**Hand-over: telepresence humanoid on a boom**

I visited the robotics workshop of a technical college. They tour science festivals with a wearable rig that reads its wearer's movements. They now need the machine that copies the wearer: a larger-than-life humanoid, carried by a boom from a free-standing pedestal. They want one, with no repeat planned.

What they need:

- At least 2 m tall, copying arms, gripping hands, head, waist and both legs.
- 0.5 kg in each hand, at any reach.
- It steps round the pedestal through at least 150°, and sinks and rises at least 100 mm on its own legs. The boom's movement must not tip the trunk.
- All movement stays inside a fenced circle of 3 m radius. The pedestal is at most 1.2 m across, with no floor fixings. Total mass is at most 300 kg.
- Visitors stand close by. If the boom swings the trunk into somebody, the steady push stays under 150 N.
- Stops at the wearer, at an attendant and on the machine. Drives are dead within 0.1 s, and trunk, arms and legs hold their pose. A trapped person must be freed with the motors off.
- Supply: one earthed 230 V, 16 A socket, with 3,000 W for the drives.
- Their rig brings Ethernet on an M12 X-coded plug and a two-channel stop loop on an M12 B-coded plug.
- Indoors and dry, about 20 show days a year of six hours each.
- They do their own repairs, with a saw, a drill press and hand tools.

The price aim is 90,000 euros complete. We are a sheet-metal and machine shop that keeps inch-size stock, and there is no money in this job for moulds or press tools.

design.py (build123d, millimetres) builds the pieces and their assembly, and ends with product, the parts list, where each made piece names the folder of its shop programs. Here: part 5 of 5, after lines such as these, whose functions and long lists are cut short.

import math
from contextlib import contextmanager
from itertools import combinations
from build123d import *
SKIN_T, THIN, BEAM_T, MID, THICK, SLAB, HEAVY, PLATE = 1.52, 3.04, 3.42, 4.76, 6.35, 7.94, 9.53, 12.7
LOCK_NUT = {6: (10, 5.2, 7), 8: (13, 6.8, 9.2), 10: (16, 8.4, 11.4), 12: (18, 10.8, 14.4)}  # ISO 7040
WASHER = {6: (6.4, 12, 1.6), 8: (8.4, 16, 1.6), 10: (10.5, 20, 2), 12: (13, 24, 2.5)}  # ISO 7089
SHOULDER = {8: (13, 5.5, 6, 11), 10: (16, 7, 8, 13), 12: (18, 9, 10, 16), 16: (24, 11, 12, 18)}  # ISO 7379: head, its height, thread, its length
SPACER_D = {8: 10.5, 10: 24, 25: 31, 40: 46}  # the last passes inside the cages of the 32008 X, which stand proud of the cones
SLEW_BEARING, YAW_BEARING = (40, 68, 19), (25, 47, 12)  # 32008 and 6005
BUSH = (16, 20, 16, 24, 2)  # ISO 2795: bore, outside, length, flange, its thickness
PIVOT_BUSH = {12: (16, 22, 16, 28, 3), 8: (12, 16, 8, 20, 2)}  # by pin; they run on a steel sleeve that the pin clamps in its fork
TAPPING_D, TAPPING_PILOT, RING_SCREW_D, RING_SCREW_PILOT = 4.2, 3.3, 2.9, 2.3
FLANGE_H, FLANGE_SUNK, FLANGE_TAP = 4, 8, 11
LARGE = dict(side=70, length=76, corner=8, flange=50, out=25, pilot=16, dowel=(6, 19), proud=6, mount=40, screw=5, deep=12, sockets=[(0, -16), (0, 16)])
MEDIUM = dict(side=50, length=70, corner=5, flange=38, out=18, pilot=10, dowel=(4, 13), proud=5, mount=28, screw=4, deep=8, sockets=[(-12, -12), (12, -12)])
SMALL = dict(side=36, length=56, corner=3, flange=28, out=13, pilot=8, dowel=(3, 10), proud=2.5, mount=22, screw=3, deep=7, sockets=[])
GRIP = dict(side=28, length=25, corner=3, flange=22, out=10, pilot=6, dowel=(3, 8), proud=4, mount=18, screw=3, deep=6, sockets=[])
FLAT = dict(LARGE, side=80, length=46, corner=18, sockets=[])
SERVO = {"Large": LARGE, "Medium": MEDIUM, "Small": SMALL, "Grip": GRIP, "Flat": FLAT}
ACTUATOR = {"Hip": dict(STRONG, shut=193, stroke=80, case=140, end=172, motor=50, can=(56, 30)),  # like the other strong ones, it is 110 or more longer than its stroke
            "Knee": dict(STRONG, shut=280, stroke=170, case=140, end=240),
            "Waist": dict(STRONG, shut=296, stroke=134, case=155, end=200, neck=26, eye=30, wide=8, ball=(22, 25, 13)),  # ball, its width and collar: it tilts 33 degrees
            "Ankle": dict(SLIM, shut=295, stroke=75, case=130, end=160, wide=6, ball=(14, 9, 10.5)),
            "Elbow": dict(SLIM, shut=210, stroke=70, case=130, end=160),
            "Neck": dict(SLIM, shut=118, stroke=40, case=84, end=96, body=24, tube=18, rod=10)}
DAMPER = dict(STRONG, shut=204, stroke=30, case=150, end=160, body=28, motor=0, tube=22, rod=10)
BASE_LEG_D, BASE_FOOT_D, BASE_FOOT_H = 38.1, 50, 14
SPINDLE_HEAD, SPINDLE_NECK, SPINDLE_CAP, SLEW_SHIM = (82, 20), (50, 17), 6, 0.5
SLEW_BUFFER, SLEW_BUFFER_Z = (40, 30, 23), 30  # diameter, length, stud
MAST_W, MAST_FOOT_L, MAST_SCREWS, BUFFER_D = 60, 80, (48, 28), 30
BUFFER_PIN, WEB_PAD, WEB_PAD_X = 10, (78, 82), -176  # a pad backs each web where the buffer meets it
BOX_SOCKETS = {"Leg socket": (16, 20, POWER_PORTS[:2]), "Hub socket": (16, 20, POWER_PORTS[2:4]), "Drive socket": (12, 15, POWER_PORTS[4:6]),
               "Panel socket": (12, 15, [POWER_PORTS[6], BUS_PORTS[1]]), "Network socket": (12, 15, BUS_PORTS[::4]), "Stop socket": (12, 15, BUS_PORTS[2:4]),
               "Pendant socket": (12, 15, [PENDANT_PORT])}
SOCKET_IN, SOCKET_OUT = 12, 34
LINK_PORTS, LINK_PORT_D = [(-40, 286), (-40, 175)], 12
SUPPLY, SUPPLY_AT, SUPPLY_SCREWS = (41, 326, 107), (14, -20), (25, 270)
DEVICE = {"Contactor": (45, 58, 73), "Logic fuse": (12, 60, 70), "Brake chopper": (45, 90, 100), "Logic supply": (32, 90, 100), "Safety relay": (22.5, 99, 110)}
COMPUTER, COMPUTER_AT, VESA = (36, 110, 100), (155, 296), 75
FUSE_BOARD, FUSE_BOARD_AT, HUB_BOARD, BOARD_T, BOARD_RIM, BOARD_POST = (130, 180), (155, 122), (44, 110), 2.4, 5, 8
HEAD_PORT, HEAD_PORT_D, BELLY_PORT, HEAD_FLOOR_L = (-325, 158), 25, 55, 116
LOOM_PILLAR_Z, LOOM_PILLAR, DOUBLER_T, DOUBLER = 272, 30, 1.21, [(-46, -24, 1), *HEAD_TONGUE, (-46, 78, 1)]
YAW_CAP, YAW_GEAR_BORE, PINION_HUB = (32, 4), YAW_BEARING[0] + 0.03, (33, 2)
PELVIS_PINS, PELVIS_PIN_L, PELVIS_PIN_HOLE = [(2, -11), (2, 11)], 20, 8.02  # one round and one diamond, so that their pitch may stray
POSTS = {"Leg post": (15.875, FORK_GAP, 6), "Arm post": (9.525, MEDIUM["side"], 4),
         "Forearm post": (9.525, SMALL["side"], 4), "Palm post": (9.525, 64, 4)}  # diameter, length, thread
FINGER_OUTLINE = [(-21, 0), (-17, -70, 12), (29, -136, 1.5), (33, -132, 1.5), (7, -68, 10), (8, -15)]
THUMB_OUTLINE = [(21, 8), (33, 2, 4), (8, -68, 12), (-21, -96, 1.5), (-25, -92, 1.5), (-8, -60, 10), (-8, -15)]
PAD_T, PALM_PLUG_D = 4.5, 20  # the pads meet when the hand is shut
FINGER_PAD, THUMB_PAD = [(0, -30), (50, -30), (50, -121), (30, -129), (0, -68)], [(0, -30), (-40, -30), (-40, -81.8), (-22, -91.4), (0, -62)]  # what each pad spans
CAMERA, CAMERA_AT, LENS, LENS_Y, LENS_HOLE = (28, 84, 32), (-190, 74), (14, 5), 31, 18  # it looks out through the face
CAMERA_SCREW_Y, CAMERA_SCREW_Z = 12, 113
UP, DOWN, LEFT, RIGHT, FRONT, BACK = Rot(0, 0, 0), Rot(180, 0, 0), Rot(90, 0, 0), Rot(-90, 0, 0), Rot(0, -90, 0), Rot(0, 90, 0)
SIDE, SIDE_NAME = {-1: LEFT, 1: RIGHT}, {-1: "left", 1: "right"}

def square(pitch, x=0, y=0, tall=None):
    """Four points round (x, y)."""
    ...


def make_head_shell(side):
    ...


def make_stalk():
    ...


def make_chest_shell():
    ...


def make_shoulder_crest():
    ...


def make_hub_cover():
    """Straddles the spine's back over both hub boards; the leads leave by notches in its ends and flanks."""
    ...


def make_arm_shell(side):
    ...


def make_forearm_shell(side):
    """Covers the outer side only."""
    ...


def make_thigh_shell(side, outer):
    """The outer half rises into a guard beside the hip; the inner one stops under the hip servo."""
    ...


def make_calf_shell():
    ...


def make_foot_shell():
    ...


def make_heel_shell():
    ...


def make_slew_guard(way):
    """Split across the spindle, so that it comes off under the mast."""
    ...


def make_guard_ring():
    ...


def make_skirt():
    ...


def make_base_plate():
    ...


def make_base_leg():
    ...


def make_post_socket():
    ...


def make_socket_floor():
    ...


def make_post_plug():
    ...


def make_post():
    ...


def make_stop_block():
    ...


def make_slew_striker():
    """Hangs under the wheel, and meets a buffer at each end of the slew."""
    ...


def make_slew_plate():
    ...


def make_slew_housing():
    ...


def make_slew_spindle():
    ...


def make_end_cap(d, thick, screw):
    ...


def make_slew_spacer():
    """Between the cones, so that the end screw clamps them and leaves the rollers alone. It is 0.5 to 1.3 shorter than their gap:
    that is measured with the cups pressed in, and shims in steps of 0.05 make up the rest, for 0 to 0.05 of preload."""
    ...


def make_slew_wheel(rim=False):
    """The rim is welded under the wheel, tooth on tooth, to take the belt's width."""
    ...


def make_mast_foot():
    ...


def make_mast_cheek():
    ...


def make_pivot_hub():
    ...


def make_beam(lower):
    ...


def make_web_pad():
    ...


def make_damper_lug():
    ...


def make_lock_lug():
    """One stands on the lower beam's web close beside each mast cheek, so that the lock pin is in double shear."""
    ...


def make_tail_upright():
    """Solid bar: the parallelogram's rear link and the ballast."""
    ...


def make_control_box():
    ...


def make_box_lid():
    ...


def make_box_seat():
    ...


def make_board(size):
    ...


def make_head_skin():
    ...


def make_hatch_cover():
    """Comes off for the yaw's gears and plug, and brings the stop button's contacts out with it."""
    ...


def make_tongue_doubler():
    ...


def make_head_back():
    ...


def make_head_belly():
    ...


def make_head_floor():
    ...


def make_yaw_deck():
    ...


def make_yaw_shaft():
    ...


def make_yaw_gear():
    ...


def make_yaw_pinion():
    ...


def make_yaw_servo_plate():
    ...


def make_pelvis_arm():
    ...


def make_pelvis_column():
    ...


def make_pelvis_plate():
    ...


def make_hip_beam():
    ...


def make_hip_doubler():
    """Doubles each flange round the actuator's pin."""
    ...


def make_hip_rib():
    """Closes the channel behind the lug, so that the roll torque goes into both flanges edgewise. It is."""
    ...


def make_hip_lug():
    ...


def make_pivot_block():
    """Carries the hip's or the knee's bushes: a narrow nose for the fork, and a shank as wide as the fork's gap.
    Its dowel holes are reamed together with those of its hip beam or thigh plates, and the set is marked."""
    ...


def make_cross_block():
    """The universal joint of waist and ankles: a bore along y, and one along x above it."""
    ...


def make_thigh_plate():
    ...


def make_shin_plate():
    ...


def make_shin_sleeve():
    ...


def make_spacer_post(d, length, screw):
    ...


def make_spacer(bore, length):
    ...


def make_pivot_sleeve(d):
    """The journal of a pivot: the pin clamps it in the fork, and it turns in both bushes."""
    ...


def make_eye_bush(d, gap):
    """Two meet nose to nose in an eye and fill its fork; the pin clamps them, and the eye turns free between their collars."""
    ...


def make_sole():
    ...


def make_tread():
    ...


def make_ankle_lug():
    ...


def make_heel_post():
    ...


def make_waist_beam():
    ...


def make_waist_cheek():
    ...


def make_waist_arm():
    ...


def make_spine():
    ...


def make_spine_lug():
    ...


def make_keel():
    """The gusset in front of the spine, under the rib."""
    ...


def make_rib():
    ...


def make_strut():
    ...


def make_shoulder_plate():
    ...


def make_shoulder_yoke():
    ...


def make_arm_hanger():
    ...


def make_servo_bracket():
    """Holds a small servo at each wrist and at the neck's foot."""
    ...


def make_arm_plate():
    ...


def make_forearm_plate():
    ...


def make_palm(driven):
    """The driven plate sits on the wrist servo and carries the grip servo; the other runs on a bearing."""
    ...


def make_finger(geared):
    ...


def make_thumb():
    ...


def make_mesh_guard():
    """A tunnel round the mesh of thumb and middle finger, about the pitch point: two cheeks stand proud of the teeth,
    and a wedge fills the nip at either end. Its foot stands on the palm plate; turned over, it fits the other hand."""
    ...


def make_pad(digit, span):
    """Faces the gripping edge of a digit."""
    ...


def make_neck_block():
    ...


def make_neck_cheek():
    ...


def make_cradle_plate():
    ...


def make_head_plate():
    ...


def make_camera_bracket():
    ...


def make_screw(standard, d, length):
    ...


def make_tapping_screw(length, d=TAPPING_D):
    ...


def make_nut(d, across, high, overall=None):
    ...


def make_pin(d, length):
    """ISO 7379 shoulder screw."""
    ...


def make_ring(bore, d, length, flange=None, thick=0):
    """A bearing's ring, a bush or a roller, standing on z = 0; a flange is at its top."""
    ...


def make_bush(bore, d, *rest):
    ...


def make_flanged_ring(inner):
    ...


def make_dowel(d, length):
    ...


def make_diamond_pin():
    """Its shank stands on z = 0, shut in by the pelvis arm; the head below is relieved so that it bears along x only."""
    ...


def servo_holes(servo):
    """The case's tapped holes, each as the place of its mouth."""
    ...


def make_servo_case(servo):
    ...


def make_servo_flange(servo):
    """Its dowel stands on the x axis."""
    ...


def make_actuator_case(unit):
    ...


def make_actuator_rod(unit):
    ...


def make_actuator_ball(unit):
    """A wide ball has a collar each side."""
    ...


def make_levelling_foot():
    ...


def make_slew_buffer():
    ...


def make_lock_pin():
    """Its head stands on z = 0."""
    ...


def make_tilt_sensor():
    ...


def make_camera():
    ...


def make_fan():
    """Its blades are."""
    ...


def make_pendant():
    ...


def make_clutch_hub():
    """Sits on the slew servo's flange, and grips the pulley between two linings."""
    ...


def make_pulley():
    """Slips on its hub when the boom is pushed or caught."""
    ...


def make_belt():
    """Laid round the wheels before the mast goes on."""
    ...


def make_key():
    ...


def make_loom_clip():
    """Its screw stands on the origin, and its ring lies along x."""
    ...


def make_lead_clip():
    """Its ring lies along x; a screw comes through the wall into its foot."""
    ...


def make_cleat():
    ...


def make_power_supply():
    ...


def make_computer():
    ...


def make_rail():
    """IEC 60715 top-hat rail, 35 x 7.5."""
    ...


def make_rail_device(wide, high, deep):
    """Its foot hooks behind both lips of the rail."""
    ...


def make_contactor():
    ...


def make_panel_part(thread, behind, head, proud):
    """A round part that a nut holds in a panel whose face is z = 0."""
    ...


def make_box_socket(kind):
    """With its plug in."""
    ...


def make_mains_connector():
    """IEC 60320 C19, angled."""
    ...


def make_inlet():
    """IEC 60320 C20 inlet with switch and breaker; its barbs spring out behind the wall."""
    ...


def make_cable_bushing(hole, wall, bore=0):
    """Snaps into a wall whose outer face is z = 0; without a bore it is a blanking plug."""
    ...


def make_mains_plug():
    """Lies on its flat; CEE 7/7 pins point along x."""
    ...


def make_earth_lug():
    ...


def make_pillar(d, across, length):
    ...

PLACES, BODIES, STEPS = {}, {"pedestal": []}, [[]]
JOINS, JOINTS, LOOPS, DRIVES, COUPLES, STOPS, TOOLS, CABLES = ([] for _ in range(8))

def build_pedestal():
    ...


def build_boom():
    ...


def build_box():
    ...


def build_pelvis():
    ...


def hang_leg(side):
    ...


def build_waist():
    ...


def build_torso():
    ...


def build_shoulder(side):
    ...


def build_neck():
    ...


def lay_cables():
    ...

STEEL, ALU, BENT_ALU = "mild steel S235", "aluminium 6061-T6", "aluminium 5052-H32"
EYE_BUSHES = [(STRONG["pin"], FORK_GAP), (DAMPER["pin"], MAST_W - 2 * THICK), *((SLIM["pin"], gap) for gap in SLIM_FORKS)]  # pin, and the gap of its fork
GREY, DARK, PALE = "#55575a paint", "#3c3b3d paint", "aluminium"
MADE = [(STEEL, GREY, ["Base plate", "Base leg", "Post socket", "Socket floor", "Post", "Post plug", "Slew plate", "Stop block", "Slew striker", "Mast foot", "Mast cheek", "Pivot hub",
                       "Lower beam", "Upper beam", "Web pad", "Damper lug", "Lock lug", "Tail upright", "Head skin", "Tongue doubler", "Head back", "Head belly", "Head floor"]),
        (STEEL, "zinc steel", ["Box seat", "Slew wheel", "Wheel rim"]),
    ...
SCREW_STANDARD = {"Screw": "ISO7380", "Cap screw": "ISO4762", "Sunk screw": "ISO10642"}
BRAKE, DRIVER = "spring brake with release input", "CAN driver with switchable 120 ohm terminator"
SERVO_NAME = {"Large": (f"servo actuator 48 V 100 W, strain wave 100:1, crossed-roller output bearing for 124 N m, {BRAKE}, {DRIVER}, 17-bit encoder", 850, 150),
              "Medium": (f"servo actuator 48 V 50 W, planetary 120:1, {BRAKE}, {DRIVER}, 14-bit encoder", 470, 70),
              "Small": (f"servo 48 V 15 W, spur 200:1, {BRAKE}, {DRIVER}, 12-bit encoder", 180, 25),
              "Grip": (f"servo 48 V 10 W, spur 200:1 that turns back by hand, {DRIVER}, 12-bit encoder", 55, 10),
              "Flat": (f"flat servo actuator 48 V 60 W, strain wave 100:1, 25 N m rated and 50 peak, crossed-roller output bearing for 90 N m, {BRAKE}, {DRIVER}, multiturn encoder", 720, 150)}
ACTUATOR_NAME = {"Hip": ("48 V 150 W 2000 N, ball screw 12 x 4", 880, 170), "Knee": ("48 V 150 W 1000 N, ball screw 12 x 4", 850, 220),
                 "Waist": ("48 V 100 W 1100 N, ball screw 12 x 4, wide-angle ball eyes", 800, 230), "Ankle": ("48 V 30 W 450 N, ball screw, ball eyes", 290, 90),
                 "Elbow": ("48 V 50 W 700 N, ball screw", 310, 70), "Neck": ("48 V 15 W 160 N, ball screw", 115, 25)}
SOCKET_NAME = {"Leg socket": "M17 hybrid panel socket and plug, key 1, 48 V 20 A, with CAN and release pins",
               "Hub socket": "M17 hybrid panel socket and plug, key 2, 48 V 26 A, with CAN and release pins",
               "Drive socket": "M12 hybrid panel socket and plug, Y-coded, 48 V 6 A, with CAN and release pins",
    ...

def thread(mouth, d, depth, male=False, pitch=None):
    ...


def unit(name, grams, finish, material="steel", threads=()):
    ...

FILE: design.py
def pieces():
    made = {name: (ALU, PALE) for name in PLACES if name.startswith("Spacer")} | {name: (material, finish) for material, finish, names in MADE for name in names}
    found = {name: {"folder": name.lower().replace(" ", "_").replace(".", "_"), "material": material, "finish": finish} for name, (material, finish) in made.items()}
    for name in PLACES:
        kind, _, size = name.rpartition(" ")
        if kind in SCREW_STANDARD:
            found[name] = {"bought": f"{SCREW_STANDARD[kind]} {size}"}
        elif kind == "Pin":
            d, length = map(int, size.split("x"))
            found[name] = {"bought": f"shoulder screw ISO 7379 {d} x {length}", "finish": "blackened steel", "material": "steel",
                           "threads": [thread(Pos(0, 0, -length), *SHOULDER[d][2:], male=True)]}
        elif kind in ("Lock nut", "Nut", "Washer", "Dowel", "Tapping screw"):
            found[name] = {"bought": {"Lock nut": "ISO7040 ", "Nut": "ISO4032 ", "Washer": "ISO7089 ", "Dowel": "ISO2338 ", "Tapping screw": f"TAPPING {TAPPING_D}x"}[kind] + size}
    for size, (name, case, flange) in SERVO_NAME.items():
        s = SERVO[size]
        idler = [thread(Pos(0, 0, -FLANGE_H - s["length"]) * DOWN, 6, 13)] if s is SMALL else []
        found[f"{size} servo case"] = unit(name, case, "#2a2a2c paint", "aluminium", [thread(mouth, s["screw"], s["deep"]) for mouth in servo_holes(s)] + idler)
        found[f"{size} servo flange"] = unit(name, flange, "steel", "steel", [thread(Pos(*p), s["screw"], FLANGE_TAP) for p in square(s["out"])])
    for kind, (rating, case, rod_grams) in ACTUATOR_NAME.items():
        name = f"linear actuator {rating}, {ACTUATOR[kind]['stroke']} mm stroke, {BRAKE}, {DRIVER}, absolute encoder"
        found[f"{kind} actuator case"] = unit(name, case, "aluminium" if kind == "Neck" else "#8c8884 paint", "aluminium")
        found[f"{kind} actuator rod"] = unit(name, rod_grams, "chrome")
        if "ball" in ACTUATOR[kind]:
            found[f"{kind} actuator ball"] = unit(name, 6, "chrome")
    for d, (bore, outside, length, *_) in PIVOT_BUSH.items():
        found[f"Pivot bush {d}"] = unit(f"flanged sintered bronze bush ISO 2795 {bore} x {outside} x {length}", {12: 24, 8: 7}[d], "bronze", "bronze")
    for kind, (d, _, _) in BOX_SOCKETS.items():
        found[kind] = unit(SOCKET_NAME[kind], {12: 30, 16: 55}[d], "nickel", "brass", [thread(UP, d, SOCKET_IN, True, {12: 1, 16: 1.5}[d])])
    inlet = "IEC C20 inlet 250 V 16 A with switch, breaker and locking C19 connector"
    damper, pendant = "hydraulic damper, 30 mm stroke, 2000 N at 12 mm/s both ways", "pendant with emergency stop, two NC contacts, and reset button, 24 V"
    clutch = "flanged timing pulley AT10, 18 teeth, for a belt 25 wide, on a friction slip clutch set to 28 N m"
    return found | {
        "F688 outer ring": unit("flanged ball bearing F688-2RS 8 x 16 x 5", 2.4, "steel"), "F688 inner ring": unit("flanged ball bearing F688-2RS 8 x 16 x 5", 1.8, "steel"),
        "Tilt damper case": unit(damper, 380, "black paint"), "Tilt damper rod": unit(damper, 150, "chrome"),
        "Pendant case": unit(pendant, 220, "black plastic", "PC"), "Pendant button": unit(pendant, 60, "red plastic", "PA6"),
        "Slew cup": unit("tapered roller bearing 32008 X", 110, "steel"), "Slew cone": unit("tapered roller bearing 32008 X", 170, "steel"),
        "Yaw outer ring": {"bought": "BEARING 6005"}, "Yaw inner ring": {"bought": "BEARING 6005"},
        "Diamond pin": unit("diamond locating pin, head 8, shank 10, hardened", 7, "steel"),
        "Yaw key": unit("parallel key DIN 6885 A 8 x 7 x 18", 6, "steel"),
        "Boom bush": unit("flanged sintered bronze bush ISO 2795 16 x 20 x 16", 14, "bronze", "bronze"),
        "Tilt buffer": unit("rubber roller 30 x 10, 80 Shore A", 36, "black rubber", "rubber"),
        "Levelling foot": unit("levelling foot 50 M12, rubber pad", 90, "black plastic", "steel", [thread(Pos(0, 0, BASE_FOOT_H + 24), 12, 24, True)]),
        "Slew pulley": unit(clutch, 130, "steel"), "Clutch hub": unit(clutch, 330, "blackened steel"),
        "Slew shims": unit("set of shim rings 40 x 46, 0.1 to 1 thick", 2, "steel"),
        "Slew belt": unit("timing belt AT10 x 1000, 25 wide", 155, "black rubber", "rubber"),
        "Tilt sensor": unit("inclination and turn rate sensor 24 V, CAN with switchable 120 ohm terminator", 40, "black plastic", "PA6"),
        "Lock pin": unit("ball lock pin 12 x 88", 105, "steel"),
        "Camera": unit("stereo camera with two microphones and loudspeaker, Ethernet, 24 V 5 W", 130, "black plastic", "aluminium",
                       [thread(Pos(0, way * CAMERA_SCREW_Y, CAMERA[2] / 2), 4, 7) for way in (-1, 1)]),
        "Loom clip": unit("conduit clip 26 mm", 5, "white plastic", "PA6"),
        "Cleat": unit("T-cleat 60 mm with M4 stud", 16, "zinc steel", "steel", [thread(UP, 4, 6, True)]),
        "Deck screw": {"bought": "ISO7380 M8x20", "finish": GREY},
        "Lead clip": unit("cable clip 17 mm with M4 insert", 3, "black plastic", "PA6", [thread(DOWN, 4, 8)]),
        "Loom pillar": unit("hexagon pillar M4 x 30, male and female", 12, "zinc steel", "steel", [thread(UP, 4, 6, True), thread(Pos(0, 0, LOOM_PILLAR), 4, 8)]),
        "Board standoff": {"bought": f"STANDOFF M3x{BOARD_POST}"},
        "Board pillar": unit("hexagon pillar M3 x 8, male and female", 2, "brass", "brass", [thread(UP, 3, 5, True), thread(Pos(0, 0, BOARD_POST), 3, 6)]),
        "Thin nut M12": {"bought": "ISO4035 M12x1"}, "Thin nut M16": {"bought": "ISO4035 M16x1.5"},
        "Release button": unit("shrouded hold-to-run push button 22 mm, one NO contact, 24 V 6 A", 40, "black plastic", "PA6", [thread(UP, 22, 30, True, 1)]),
        "Release selector": unit("rotary selector switch 22 mm, one pole, off and seven ways, 24 V 6 A", 60, "black plastic", "PA6", [thread(UP, 22, 30, True, 1)]),
        "Stop button": unit("emergency stop button 22 mm, two NC contacts, 24 V 6 A", 60, "red plastic", "PA6", [thread(UP, 22, 30, True, 1)]),
        "Button nut": unit("ring nut M22 x 1", 4, "black plastic", "PA6", [thread(Pos(0, 0, 5), 22, 5, False, 1)]),
        "Mains inlet": unit(inlet, 60, "black plastic", "PA6"), "Mains connector": unit(inlet, 45, "black plastic", "PA6"),
        "Power supply": unit("power supply 230 V to 48 V 62 A 3000 W, 94 A for 4 s, with remote input, soft start and fans", 2300, "zinc steel", "steel", [thread(Pos(*p) * DOWN, 4, 8) for p in square(SUPPLY_SCREWS[0], tall=SUPPLY_SCREWS[1])]),
        "Computer": unit("fanless computer 24 V 15 W with eight CAN ports, each terminated by 120 ohms, and two Ethernet ports", 600, "black plastic", "aluminium", [thread(Pos(*p) * DOWN, 4, 8) for p in square(VESA)]),
        "Earth stud": {"bought": "ISO7380 M4x12"}, "Earth lug": unit("earth ring lug M4, 2.5 mm2", 1, "tin", "copper"),
        "Lock washer": unit("serrated lock washer DIN 6798 A 4.3", 0.2, "steel"),
        "Cable bushing": unit("snap-in cable grommet for a 25 mm hole", 2, "black plastic", "PA6"),
        "Link bushing": unit("snap-in cable grommet for a 12 mm hole", 1, "black plastic", "PA6"),
        "Palm plug": unit("snap-in blanking plug for a 20 mm hole", 1, "black plastic", "PA6"),
        "Fan": unit("fan 120 x 25, 24 V 4 W, 150 m3/h", 150, "black plastic", "PBT-GF30"),
        "Logic supply": unit("rail power supply 230 V to 24 V 4 A 96 W", 350, "grey plastic", "PC"),
        "Brake chopper": unit("brake chopper 54 V with resistor 60 W, 1000 W peak, and thermostat", 420, "aluminium", "aluminium"),
        "Rail": unit("top-hat rail 35 x 7.5", 45, "zinc steel"),
        "Logic fuse": unit("rail fuse holder with 2 A mains fuse", 25, "grey plastic", "PA6"),
        "Mains plug": unit("earthed mains plug CEE 7/7 250 V 16 A", 45, "white plastic", "PVC"),
        "Wide washer": unit("washer ISO 7093 4.3 x 12 x 1", 0.8, "steel"),
        "Wide washer M5": unit("heavy washer DIN 7349 5.3 x 15 x 2", 2.4, "steel"),
        "Ring screw": {"bought": f"TAPPING {RING_SCREW_D}x9.5"}, "Guard screw": {"bought": f"TAPPING {RING_SCREW_D}x13"},
        "Slew buffer": unit("rubber buffer 40 x 30 with M8 stud, 70 Shore A", 70, "black rubber", "rubber", [thread(UP, 8, SLEW_BUFFER[2], True)]),
        "Contactor": unit("sealed DC contactor 48 V 100 A with mirror contact and rail foot, coil 24 V 3 W", 230, "grey plastic", "PA6"),
        "Safety relay": unit("two-channel safety relay with monitored reset and contactor feedback, 24 V 2 W", 190, "yellow plastic", "PA6")}


def copies(piece, shape):
    return [where * shape for where in PLACES[piece]]


if __name__ == "__main__":
    build_pedestal()
    build_boom()
    build_box()
    build_pelvis()
    for side in SIDE:
        hang_leg(side)
    build_waist()
    build_torso()
    for side in SIDE:
        build_shoulder(side)
    build_neck()
    lay_cables()
    assembly = Compound(children=[
        *copies("Base plate", make_base_plate()),  # Base plate
        *copies("Post socket", make_post_socket()),  # Post socket
        *copies("Socket floor", make_socket_floor()),  # Socket floor
        *copies("Skirt", make_skirt()),  # Skirt
        *copies("Base leg", make_base_leg()),  # Base leg
        *copies("Post", make_post()),  # Post
        *copies("Post plug", make_post_plug()),  # Post plug
        *copies("Slew plate", make_slew_plate()),  # Slew plate
        *copies("Stop block", make_stop_block()),  # Stop block
        *copies("Slew striker", make_slew_striker()),  # Slew striker
        *copies("Slew spacer", make_slew_spacer()),  # Slew spacer
        *copies("Slew housing", make_slew_housing()),  # Slew housing
        *copies("Slew spindle", make_slew_spindle()),  # Slew spindle
        *copies("Slew wheel", make_slew_wheel()),  # Slew wheel
        *copies("Wheel rim", make_slew_wheel(rim=True)),  # Wheel rim
        *copies("Slew cap", make_end_cap(SPINDLE_NECK[0], SPINDLE_CAP, 12)),  # Slew cap
        *copies("Slew guard", make_slew_guard(-1)),  # Slew guard
        *copies("Slew guard nose", make_slew_guard(1)),  # Slew guard nose
        *copies("Guard ring", make_guard_ring()),  # Guard ring
        *copies("Lower beam", make_beam(lower=True)),  # Lower beam
        *copies("Web pad", make_web_pad()),  # Web pad
        *copies("Damper lug", make_damper_lug()),  # Damper lug
        *copies("Lock lug", make_lock_lug()),  # Lock lug
        *copies("Mast foot", make_mast_foot()),  # Mast foot
        *copies("Mast cheek", make_mast_cheek()),  # Mast cheek
        *copies("Pivot hub", make_pivot_hub()),  # Pivot hub
        *copies("Upper beam", make_beam(lower=False)),  # Upper beam
        *copies("Tail upright", make_tail_upright()),  # Tail upright
        *copies("Head skin", make_head_skin()),  # Head skin
        *copies("Tongue doubler", make_tongue_doubler()),  # Tongue doubler
        *copies("Head floor", make_head_floor()),  # Head floor
        *copies("Head belly", make_head_belly()),  # Head belly
        *copies("Head back", make_head_back()),  # Head back
        *copies("Hatch cover", make_hatch_cover()),  # Hatch cover
        *copies("Control box", make_control_box()),  # Control box
        *copies("Fuse board", make_board(FUSE_BOARD)),  # Fuse board
        *copies("Box seat", make_box_seat()),  # Box seat
        *copies("Box lid", make_box_lid()),  # Box lid
        *copies("Pelvis arm", make_pelvis_arm()),  # Pelvis arm
        *copies("Pelvis column", make_pelvis_column()),  # Pelvis column
        *copies("Pelvis plate", make_pelvis_plate()),  # Pelvis plate
        *copies("Hip beam", make_hip_beam()),  # Hip beam
        *copies("Hip lug", make_hip_lug()),  # Hip lug
        *copies("Hip rib", make_hip_rib()),  # Hip rib
        *copies("Hip doubler", make_hip_doubler()),  # Hip doubler
        *copies("Pivot block", make_pivot_block()),  # Pivot block
        *copies("Thigh plate", make_thigh_plate()),  # Thigh plate
        *copies("Leg post", make_spacer_post(*POSTS["Leg post"])),  # Leg post
        *copies("Shin sleeve", make_shin_sleeve()),  # Shin sleeve
        *copies("Shin plate", make_shin_plate()),  # Shin plate
        *copies("Sole", make_sole()),  # Sole
        *copies("Ankle lug", make_ankle_lug()),  # Ankle lug

        *copies("Cross block", make_cross_block()),  # Cross block
        *copies("Heel post", make_heel_post()),  # Heel post
        *copies("Tread", make_tread()),  # Tread
        *copies("Left outer thigh shell", make_thigh_shell(-1, outer=True)),  # Left outer thigh shell
        *copies("Left inner thigh shell", make_thigh_shell(1, outer=False)),  # Left inner thigh shell
        *copies("Calf shell", make_calf_shell()),  # Calf shell
        *copies("Foot shell", make_foot_shell()),  # Foot shell
        *copies("Heel shell", make_heel_shell()),  # Heel shell
        *copies("Right inner thigh shell", make_thigh_shell(-1, outer=False)),  # Right inner thigh shell
        *copies("Right outer thigh shell", make_thigh_shell(1, outer=True)),  # Right outer thigh shell
        *copies("Yaw deck", make_yaw_deck()),  # Yaw deck
        *copies("Waist beam", make_waist_beam()),  # Waist beam
        *copies("Yaw shaft", make_yaw_shaft()),  # Yaw shaft
        *copies("Waist arm", make_waist_arm()),  # Waist arm
        *copies("Waist cheek", make_waist_cheek()),  # Waist cheek
        *copies("Yaw gear", make_yaw_gear()),  # Yaw gear
        *copies("Yaw cap", make_end_cap(*YAW_CAP, 8)),  # Yaw cap
        *copies("Yaw pinion", make_yaw_pinion()),  # Yaw pinion
        *copies("Yaw servo plate", make_yaw_servo_plate()),  # Yaw servo plate
        *copies("Spine", make_spine()),  # Spine
        *copies("Rib", make_rib()),  # Rib
        *copies("Spine lug", make_spine_lug()),  # Spine lug
        *copies("Strut", make_strut()),  # Strut
        *copies("Keel", make_keel()),  # Keel
        *copies("Shoulder plate", make_shoulder_plate()),  # Shoulder plate
        *copies("Hub board", make_board(HUB_BOARD)),  # Hub board
        *copies("Hub cover", make_hub_cover()),  # Hub cover
        *copies("Shoulder yoke", make_shoulder_yoke()),  # Shoulder yoke
        *copies("Shoulder crest", make_shoulder_crest()),  # Shoulder crest
        *copies("Arm hanger", make_arm_hanger()),  # Arm hanger
        *copies("Arm plate", make_arm_plate()),  # Arm plate
        *copies("Arm post", make_spacer_post(*POSTS["Arm post"])),  # Arm post
        *copies("Forearm plate", make_forearm_plate()),  # Forearm plate
        *copies("Forearm post", make_spacer_post(*POSTS["Forearm post"])),  # Forearm post
        *copies("Servo bracket", make_servo_bracket()),  # Servo bracket
        *copies("Palm plate", make_palm(driven=True)),  # Palm plate
        *copies("Thumb", make_thumb()),  # Thumb
        *copies("Mesh guard", make_mesh_guard()),  # Mesh guard
        *copies("Palm post", make_spacer_post(*POSTS["Palm post"])),  # Palm post
        *copies("Middle finger", make_finger(geared=True)),  # Middle finger
        *copies("Finger", make_finger(geared=False)),  # Finger
        *copies("Finger pad", make_pad(FINGER_OUTLINE, FINGER_PAD)),  # Finger pad
        *copies("Thumb pad", make_pad(THUMB_OUTLINE, THUMB_PAD)),  # Thumb pad
        *copies("Palm cover", make_palm(driven=False)),  # Palm cover
        *copies("Arm shell A", make_arm_shell(-1)),  # Arm shell A
        *copies("Arm shell B", make_arm_shell(1)),  # Arm shell B
        *copies("Left forearm shell", make_forearm_shell(-1)),  # Left forearm shell
        *copies("Right forearm shell", make_forearm_shell(1)),  # Right forearm shell
        *copies("Neck block", make_neck_block()),  # Neck block
        *copies("Neck cheek", make_neck_cheek()),  # Neck cheek
        *copies("Cradle plate", make_cradle_plate()),  # Cradle plate
        *copies("Head plate", make_head_plate()),  # Head plate
        *copies("Camera bracket", make_camera_bracket()),  # Camera bracket
        *copies("Chest shell", make_chest_shell()),  # Chest shell
        *copies("Left head shell", make_head_shell(-1)),  # Left head shell
        *copies("Stalk", make_stalk()),  # Stalk
        *copies("Right head shell", make_head_shell(1)),  # Right head shell
        *copies("Pivot sleeve 12", make_pivot_sleeve(12)),  # Pivot sleeve 12
        *copies("Pivot sleeve 8", make_pivot_sleeve(8)),  # Pivot sleeve 8
        *copies("Eye bush 10x38.1", make_eye_bush(*EYE_BUSHES[0])),  # Eye bush 10x38.1
        *copies("Eye bush 10x47.3", make_eye_bush(*EYE_BUSHES[1])),  # Eye bush 10x47.3
        *copies("Eye bush 8x50", make_eye_bush(*EYE_BUSHES[2])),  # Eye bush 8x50
        *copies("Eye bush 8x36", make_eye_bush(*EYE_BUSHES[3])),  # Eye bush 8x36
        *copies("Spacer 10x38.1", make_spacer(10, 38.1)),  # Spacer 10x38.1
        *copies("Spacer 8x20.1", make_spacer(8, 20.1)),  # Spacer 8x20.1
        *copies("Spacer 8x16.73", make_spacer(8, 16.73)),  # Spacer 8x16.73
        *copies("Spacer 25x39.5", make_spacer(25, 39.5)),  # Spacer 25x39.5
        *copies("Spacer 25x3", make_spacer(25, 3)),  # Spacer 25x3
        *copies("Spacer 8x15.65", make_spacer(8, 15.65)),  # Spacer 8x15.65
        *copies("Spacer 8x5.72", make_spacer(8, 5.72)),  # Spacer 8x5.72
        *copies("Levelling foot", make_levelling_foot()),  # Levelling foot
        *copies("Slew cup", make_ring(56.2, *SLEW_BEARING[1:])),  # Slew cup
        *copies("Slew cone", make_ring(SLEW_BEARING[0], 56, SLEW_BEARING[2])),  # Slew cone
        *copies("Slew buffer", make_slew_buffer()),  # Slew buffer
        *copies("Flat servo case", make_servo_case(FLAT)),  # Flat servo case
        *copies("Flat servo flange", make_servo_flange(FLAT)),  # Flat servo flange
        *copies("Wide washer M5", make_ring(5.3, 15, 2)),  # Wide washer M5
        *copies("Slew pulley", make_pulley()),  # Slew pulley
        *copies("Clutch hub", make_clutch_hub()),  # Clutch hub
        *copies("Slew shims", make_ring(SLEW_BEARING[0] + 0.2, SPACER_D[SLEW_BEARING[0]], SLEW_SHIM)),  # Slew shims
        *copies("Slew belt", make_belt()),  # Slew belt
        *copies("Wide washer", make_ring(4.3, 12, 1)),  # Wide washer
        *copies("Mains plug", make_mains_plug()),  # Mains plug
        *copies("Pendant case", make_pendant()),  # Pendant case
        *copies("Pendant button", make_panel_part(22, 30, 40, 30)),  # Pendant button
        *copies("Boom bush", make_bush(*BUSH)),  # Boom bush
        *copies("Tilt buffer", make_ring(BUFFER_PIN, BUFFER_D, MAST_W - 2 * THICK)),  # Tilt buffer
        *copies("Tilt damper case", make_actuator_case(DAMPER)),  # Tilt damper case
        *copies("Tilt damper rod", make_actuator_rod(DAMPER)),  # Tilt damper rod
        *copies("Tilt sensor", make_tilt_sensor()),  # Tilt sensor
        *copies("Lock pin", make_lock_pin()),  # Lock pin
        *copies("Loom clip", make_loom_clip()),  # Loom clip
        *copies("Loom pillar", make_pillar(4, 8, LOOM_PILLAR)),  # Loom pillar
        *copies("Cleat", make_cleat()),  # Cleat
        *copies("Deck screw", make_screw("ISO7380", 8, 20)),  # Deck screw
        *copies("Lead clip", make_lead_clip()),  # Lead clip
        *copies("Cable bushing", make_cable_bushing(HEAD_PORT_D, THIN, HEAD_PORT_D - 3)),  # Cable bushing
        *copies("Link bushing", make_cable_bushing(LINK_PORT_D, SKIN_T, LINK_PORT_D - 4)),  # Link bushing
        *copies("Palm plug", make_cable_bushing(PALM_PLUG_D, THIN)),  # Palm plug
        *copies("Board standoff", make_ring(3, 4.2, BOARD_POST)),  # Board standoff
        *copies("Leg socket", make_box_socket("Leg socket")),  # Leg socket
        *copies("Hub socket", make_box_socket("Hub socket")),  # Hub socket
        *copies("Drive socket", make_box_socket("Drive socket")),  # Drive socket
        *copies("Panel socket", make_box_socket("Panel socket")),  # Panel socket
        *copies("Network socket", make_box_socket("Network socket")),  # Network socket
        *copies("Stop socket", make_box_socket("Stop socket")),  # Stop socket
        *copies("Pendant socket", make_box_socket("Pendant socket")),  # Pendant socket
        *copies("Computer", make_computer()),  # Computer
        *copies("Rail", make_rail()),  # Rail
        *copies("Earth stud", make_screw("ISO7380", 4, 12)),  # Earth stud
        *copies("Lock washer", make_ring(4.3, 8, 0.5)),  # Lock washer
        *copies("Earth lug", make_earth_lug()),  # Earth lug
        *copies("Contactor", make_contactor()),  # Contactor
        *copies("Safety relay", make_rail_device(*DEVICE["Safety relay"])),  # Safety relay
        *copies("Logic fuse", make_rail_device(*DEVICE["Logic fuse"])),  # Logic fuse
        *copies("Logic supply", make_rail_device(*DEVICE["Logic supply"])),  # Logic supply
        *copies("Brake chopper", make_rail_device(*DEVICE["Brake chopper"])),  # Brake chopper
        *copies("Fan", make_fan()),  # Fan
        *copies("Mains inlet", make_inlet()),  # Mains inlet
        *copies("Mains connector", make_mains_connector()),  # Mains connector
        *copies("Release button", make_panel_part(22, 30, 28, 14)),  # Release button
        *copies("Release selector", make_panel_part(22, 30, 30, 26)),  # Release selector
        *copies("Power supply", make_power_supply()),  # Power supply
        *copies("Stop button", make_panel_part(22, 30, 40, 30)),  # Stop button
        *copies("Large servo case", make_servo_case(LARGE)),  # Large servo case
        *copies("Large servo flange", make_servo_flange(LARGE)),  # Large servo flange
        *copies("Pivot bush 12", make_bush(*PIVOT_BUSH[12])),  # Pivot bush 12
        *copies("Pivot bush 8", make_bush(*PIVOT_BUSH[8])),  # Pivot bush 8
        *copies("Hip actuator case", make_actuator_case(ACTUATOR["Hip"])),  # Hip actuator case
        *copies("Hip actuator rod", make_actuator_rod(ACTUATOR["Hip"])),  # Hip actuator rod
        *copies("Knee actuator case", make_actuator_case(ACTUATOR["Knee"])),  # Knee actuator case
        *copies("Knee actuator rod", make_actuator_rod(ACTUATOR["Knee"])),  # Knee actuator rod
        *copies("Ankle actuator case", make_actuator_case(ACTUATOR["Ankle"])),  # Ankle actuator case
        *copies("Ankle actuator rod", make_actuator_rod(ACTUATOR["Ankle"])),  # Ankle actuator rod
        *copies("Ankle actuator ball", make_actuator_ball(ACTUATOR["Ankle"])),  # Ankle actuator ball
        *copies("Yaw outer ring", make_ring(32.4, *YAW_BEARING[1:])),  # Yaw outer ring
        *copies("Yaw inner ring", make_ring(YAW_BEARING[0], 32, YAW_BEARING[2])),  # Yaw inner ring
        *copies("Yaw key", make_key()),  # Yaw key
        *copies("Medium servo case", make_servo_case(MEDIUM)),  # Medium servo case
        *copies("Medium servo flange", make_servo_flange(MEDIUM)),  # Medium servo flange
        *copies("Board pillar", make_pillar(3, 5.5, BOARD_POST)),  # Board pillar
        *copies("Waist actuator case", make_actuator_case(ACTUATOR["Waist"])),  # Waist actuator case
        *copies("Waist actuator rod", make_actuator_rod(ACTUATOR["Waist"])),  # Waist actuator rod
        *copies("Waist actuator ball", make_actuator_ball(ACTUATOR["Waist"])),  # Waist actuator ball
        *copies("Small servo case", make_servo_case(SMALL)),  # Small servo case
        *copies("Small servo flange", make_servo_flange(SMALL)),  # Small servo flange
        *copies("F688 outer ring", make_flanged_ring(inner=False)),  # F688 outer ring
        *copies("F688 inner ring", make_flanged_ring(inner=True)),  # F688 inner ring
        *copies("Elbow actuator case", make_actuator_case(ACTUATOR["Elbow"])),  # Elbow actuator case
        *copies("Elbow actuator rod", make_actuator_rod(ACTUATOR["Elbow"])),  # Elbow actuator rod
        *copies("Grip servo case", make_servo_case(GRIP)),  # Grip servo case
        *copies("Grip servo flange", make_servo_flange(GRIP)),  # Grip servo flange
        *copies("Neck actuator case", make_actuator_case(ACTUATOR["Neck"])),  # Neck actuator case
        *copies("Neck actuator rod", make_actuator_rod(ACTUATOR["Neck"])),  # Neck actuator rod
        *copies("Camera", make_camera()),  # Camera
        *copies("Button nut", make_nut(22, 27, 5)),  # Button nut
        *copies("Cap screw M10x60", make_screw("ISO4762", 10, 60)),  # Cap screw M10x60
        *copies("Cap screw M12x25", make_screw("ISO4762", 12, 25)),  # Cap screw M12x25
        *copies("Cap screw M8x20", make_screw("ISO4762", 8, 20)),  # Cap screw M8x20
        *copies("Cap screw M8x30", make_screw("ISO4762", 8, 30)),  # Cap screw M8x30
        *copies("Dowel 5x50", make_dowel(5, 50)),  # Dowel 5x50
        *copies("Dowel 6x40", make_dowel(6, 40)),  # Dowel 6x40
        *copies("Diamond pin", make_diamond_pin()),  # Diamond pin
        *copies("Dowel 8x20", make_dowel(8, PELVIS_PIN_L)),  # Dowel 8x20
        *copies("Dowel 8x45", make_dowel(8, 45)),  # Dowel 8x45
        *copies("Dowel 8x50", make_dowel(8, 50)),  # Dowel 8x50
        *copies("Dowel 8x60", make_dowel(8, 60)),  # Dowel 8x60
        *copies("Lock nut M10", make_nut(10, *LOCK_NUT[10])),  # Lock nut M10
        *copies("Lock nut M12", make_nut(12, *LOCK_NUT[12])),  # Lock nut M12
        *copies("Lock nut M6", make_nut(6, *LOCK_NUT[6])),  # Lock nut M6
        *copies("Lock nut M8", make_nut(8, *LOCK_NUT[8])),  # Lock nut M8
        *copies("Washer M10", make_ring(*WASHER[10])),  # Washer M10
        *copies("Washer M12", make_ring(*WASHER[12])),  # Washer M12
        *copies("Washer M6", make_ring(*WASHER[6])),  # Washer M6
        *copies("Washer M8", make_ring(*WASHER[8])),  # Washer M8
        *copies("Nut M4", make_nut(4, 7, 3.2)),  # Nut M4
        *copies("Pin 10x50", make_pin(10, 50)),  # Pin 10x50
        *copies("Pin 10x60", make_pin(10, 60)),  # Pin 10x60
        *copies("Pin 12x50", make_pin(12, 50)),  # Pin 12x50
        *copies("Pin 12x55", make_pin(12, 55)),  # Pin 12x55
        *copies("Pin 16x100", make_pin(16, 100)),  # Pin 16x100
        *copies("Pin 8x50", make_pin(8, 50)),  # Pin 8x50
        *copies("Pin 8x55", make_pin(8, 55)),  # Pin 8x55
        *copies("Pin 8x60", make_pin(8, 60)),  # Pin 8x60
        *copies("Pin 8x70", make_pin(8, 70)),  # Pin 8x70
        *copies("Pin 8x8", make_pin(8, 8)),  # Pin 8x8
        *copies("Screw M3x10", make_screw("ISO7380", 3, 10)),  # Screw M3x10
        *copies("Screw M3x12", make_screw("ISO7380", 3, 12)),  # Screw M3x12
        *copies("Screw M3x16", make_screw("ISO7380", 3, 16)),  # Screw M3x16
        *copies("Screw M3x25", make_screw("ISO7380", 3, 25)),  # Screw M3x25
        *copies("Screw M3x6", make_screw("ISO7380", 3, 6)),  # Screw M3x6
        *copies("Screw M3x8", make_screw("ISO7380", 3, 8)),  # Screw M3x8
        *copies("Screw M4x10", make_screw("ISO7380", 4, 10)),  # Screw M4x10
        *copies("Screw M4x12", make_screw("ISO7380", 4, 12)),  # Screw M4x12
        *copies("Screw M4x16", make_screw("ISO7380", 4, 16)),  # Screw M4x16
        *copies("Screw M4x20", make_screw("ISO7380", 4, 20)),  # Screw M4x20
        *copies("Screw M4x25", make_screw("ISO7380", 4, 25)),  # Screw M4x25
        *copies("Screw M4x35", make_screw("ISO7380", 4, 35)),  # Screw M4x35
        *copies("Screw M4x6", make_screw("ISO7380", 4, 6)),  # Screw M4x6
        *copies("Screw M4x8", make_screw("ISO7380", 4, 8)),  # Screw M4x8
        *copies("Screw M5x10", make_screw("ISO7380", 5, 10)),  # Screw M5x10
        *copies("Screw M5x16", make_screw("ISO7380", 5, 16)),  # Screw M5x16
        *copies("Screw M5x20", make_screw("ISO7380", 5, 20)),  # Screw M5x20
        *copies("Screw M5x40", make_screw("ISO7380", 5, 40)),  # Screw M5x40
        *copies("Screw M6x10", make_screw("ISO7380", 6, 10)),  # Screw M6x10
        *copies("Screw M6x16", make_screw("ISO7380", 6, 16)),  # Screw M6x16
        *copies("Screw M6x25", make_screw("ISO7380", 6, 25)),  # Screw M6x25
        *copies("Screw M8x16", make_screw("ISO7380", 8, 16)),  # Screw M8x16
        *copies("Screw M8x20", make_screw("ISO7380", 8, 20)),  # Screw M8x20
        *copies("Screw M8x40", make_screw("ISO7380", 8, 40)),  # Screw M8x40
        *copies("Sunk screw M5x16", make_screw("ISO10642", 5, 16)),  # Sunk screw M5x16
        *copies("Sunk screw M8x30", make_screw("ISO10642", 8, 30)),  # Sunk screw M8x30
        *copies("Tapping screw 19", make_tapping_screw(19)),  # Tapping screw 19
        *copies("Tapping screw 22", make_tapping_screw(22)),  # Tapping screw 22
        *copies("Tapping screw 9.5", make_tapping_screw(9.5)),  # Tapping screw 9.5
        *copies("Ring screw", make_tapping_screw(9.5, RING_SCREW_D)),  # Ring screw
        *copies("Guard screw", make_tapping_screw(13, RING_SCREW_D)),  # Guard screw
        *copies("Thin nut M12", make_nut(12, 18, 6)),  # Thin nut M12
        *copies("Thin nut M16", make_nut(16, 24, 8)),  # Thin nut M16
    ])

    product = {
        "name": "Telepresence humanoid on a boom",
        "yearly": 1,
        "pieces": pieces(),
        "bodies": BODIES,
        "joins": JOINS,
        "joints": JOINTS,
        "stops": STOPS,
        "loops": LOOPS,
        "couples": COUPLES,
        "drives": DRIVES,
        "tools": TOOLS,
        "cables": CABLES,
        "tolerances": {"together": [["Pivot block", "Hip beam"], ["Pivot block", "Thigh plate"]]},
        "beside": ["Pendant case-1", "Pendant button-1"],
        "order": STEPS[0],
        "show": [
            {"move": {"tilt": 2, "right hip pitch": -4.7, "right knee": -9.7, "right ankle pitch": -5, "left hip pitch": 22, "left knee": 24, "left ankle pitch": 4,
                      "neck yaw": 30, "waist yaw": 15, "left shoulder pitch": 40, "left shoulder roll": 20, "left elbow": -40, "left forearm twist": -30, "left wrist": 25,
                      "left grip": 45, "right elbow": 25, "right grip": 30}, "seconds": 1.8},
            {"move": {"slew": 6, "tilt": 0.8, "right hip roll": 5.8, "right hip pitch": -5.4, "right knee": -9, "right ankle pitch": -3.6, "right ankle roll": 5.8,
                      "left hip roll": 8, "left hip pitch": 6, "left knee": 22, "left ankle pitch": 5, "left ankle roll": -6,
                      "neck yaw": -15, "neck pitch": -12, "neck roll": 8, "waist yaw": -12, "waist roll": 5, "waist pitch": 6,
                      "left shoulder pitch": 10, "left elbow": -10, "left grip": 0, "left arm twist": -15, "right shoulder pitch": 50, "right shoulder roll": 30,
                      "right arm twist": 25, "right forearm twist": 45, "right wrist": -20, "right grip": 5}, "seconds": 2.2},
            {"move": {joint: 0 for joint in ["tilt", *(d["joint"] for d in DRIVES)]}, "seconds": 2}],
        # The mass is an estimate: pedestal 100 kg, mast and beams 25, box and ballast 52, boom head and figure 63.
        "spec": {"grams": 240000, "volts": 230, "watts": 3000},
    }
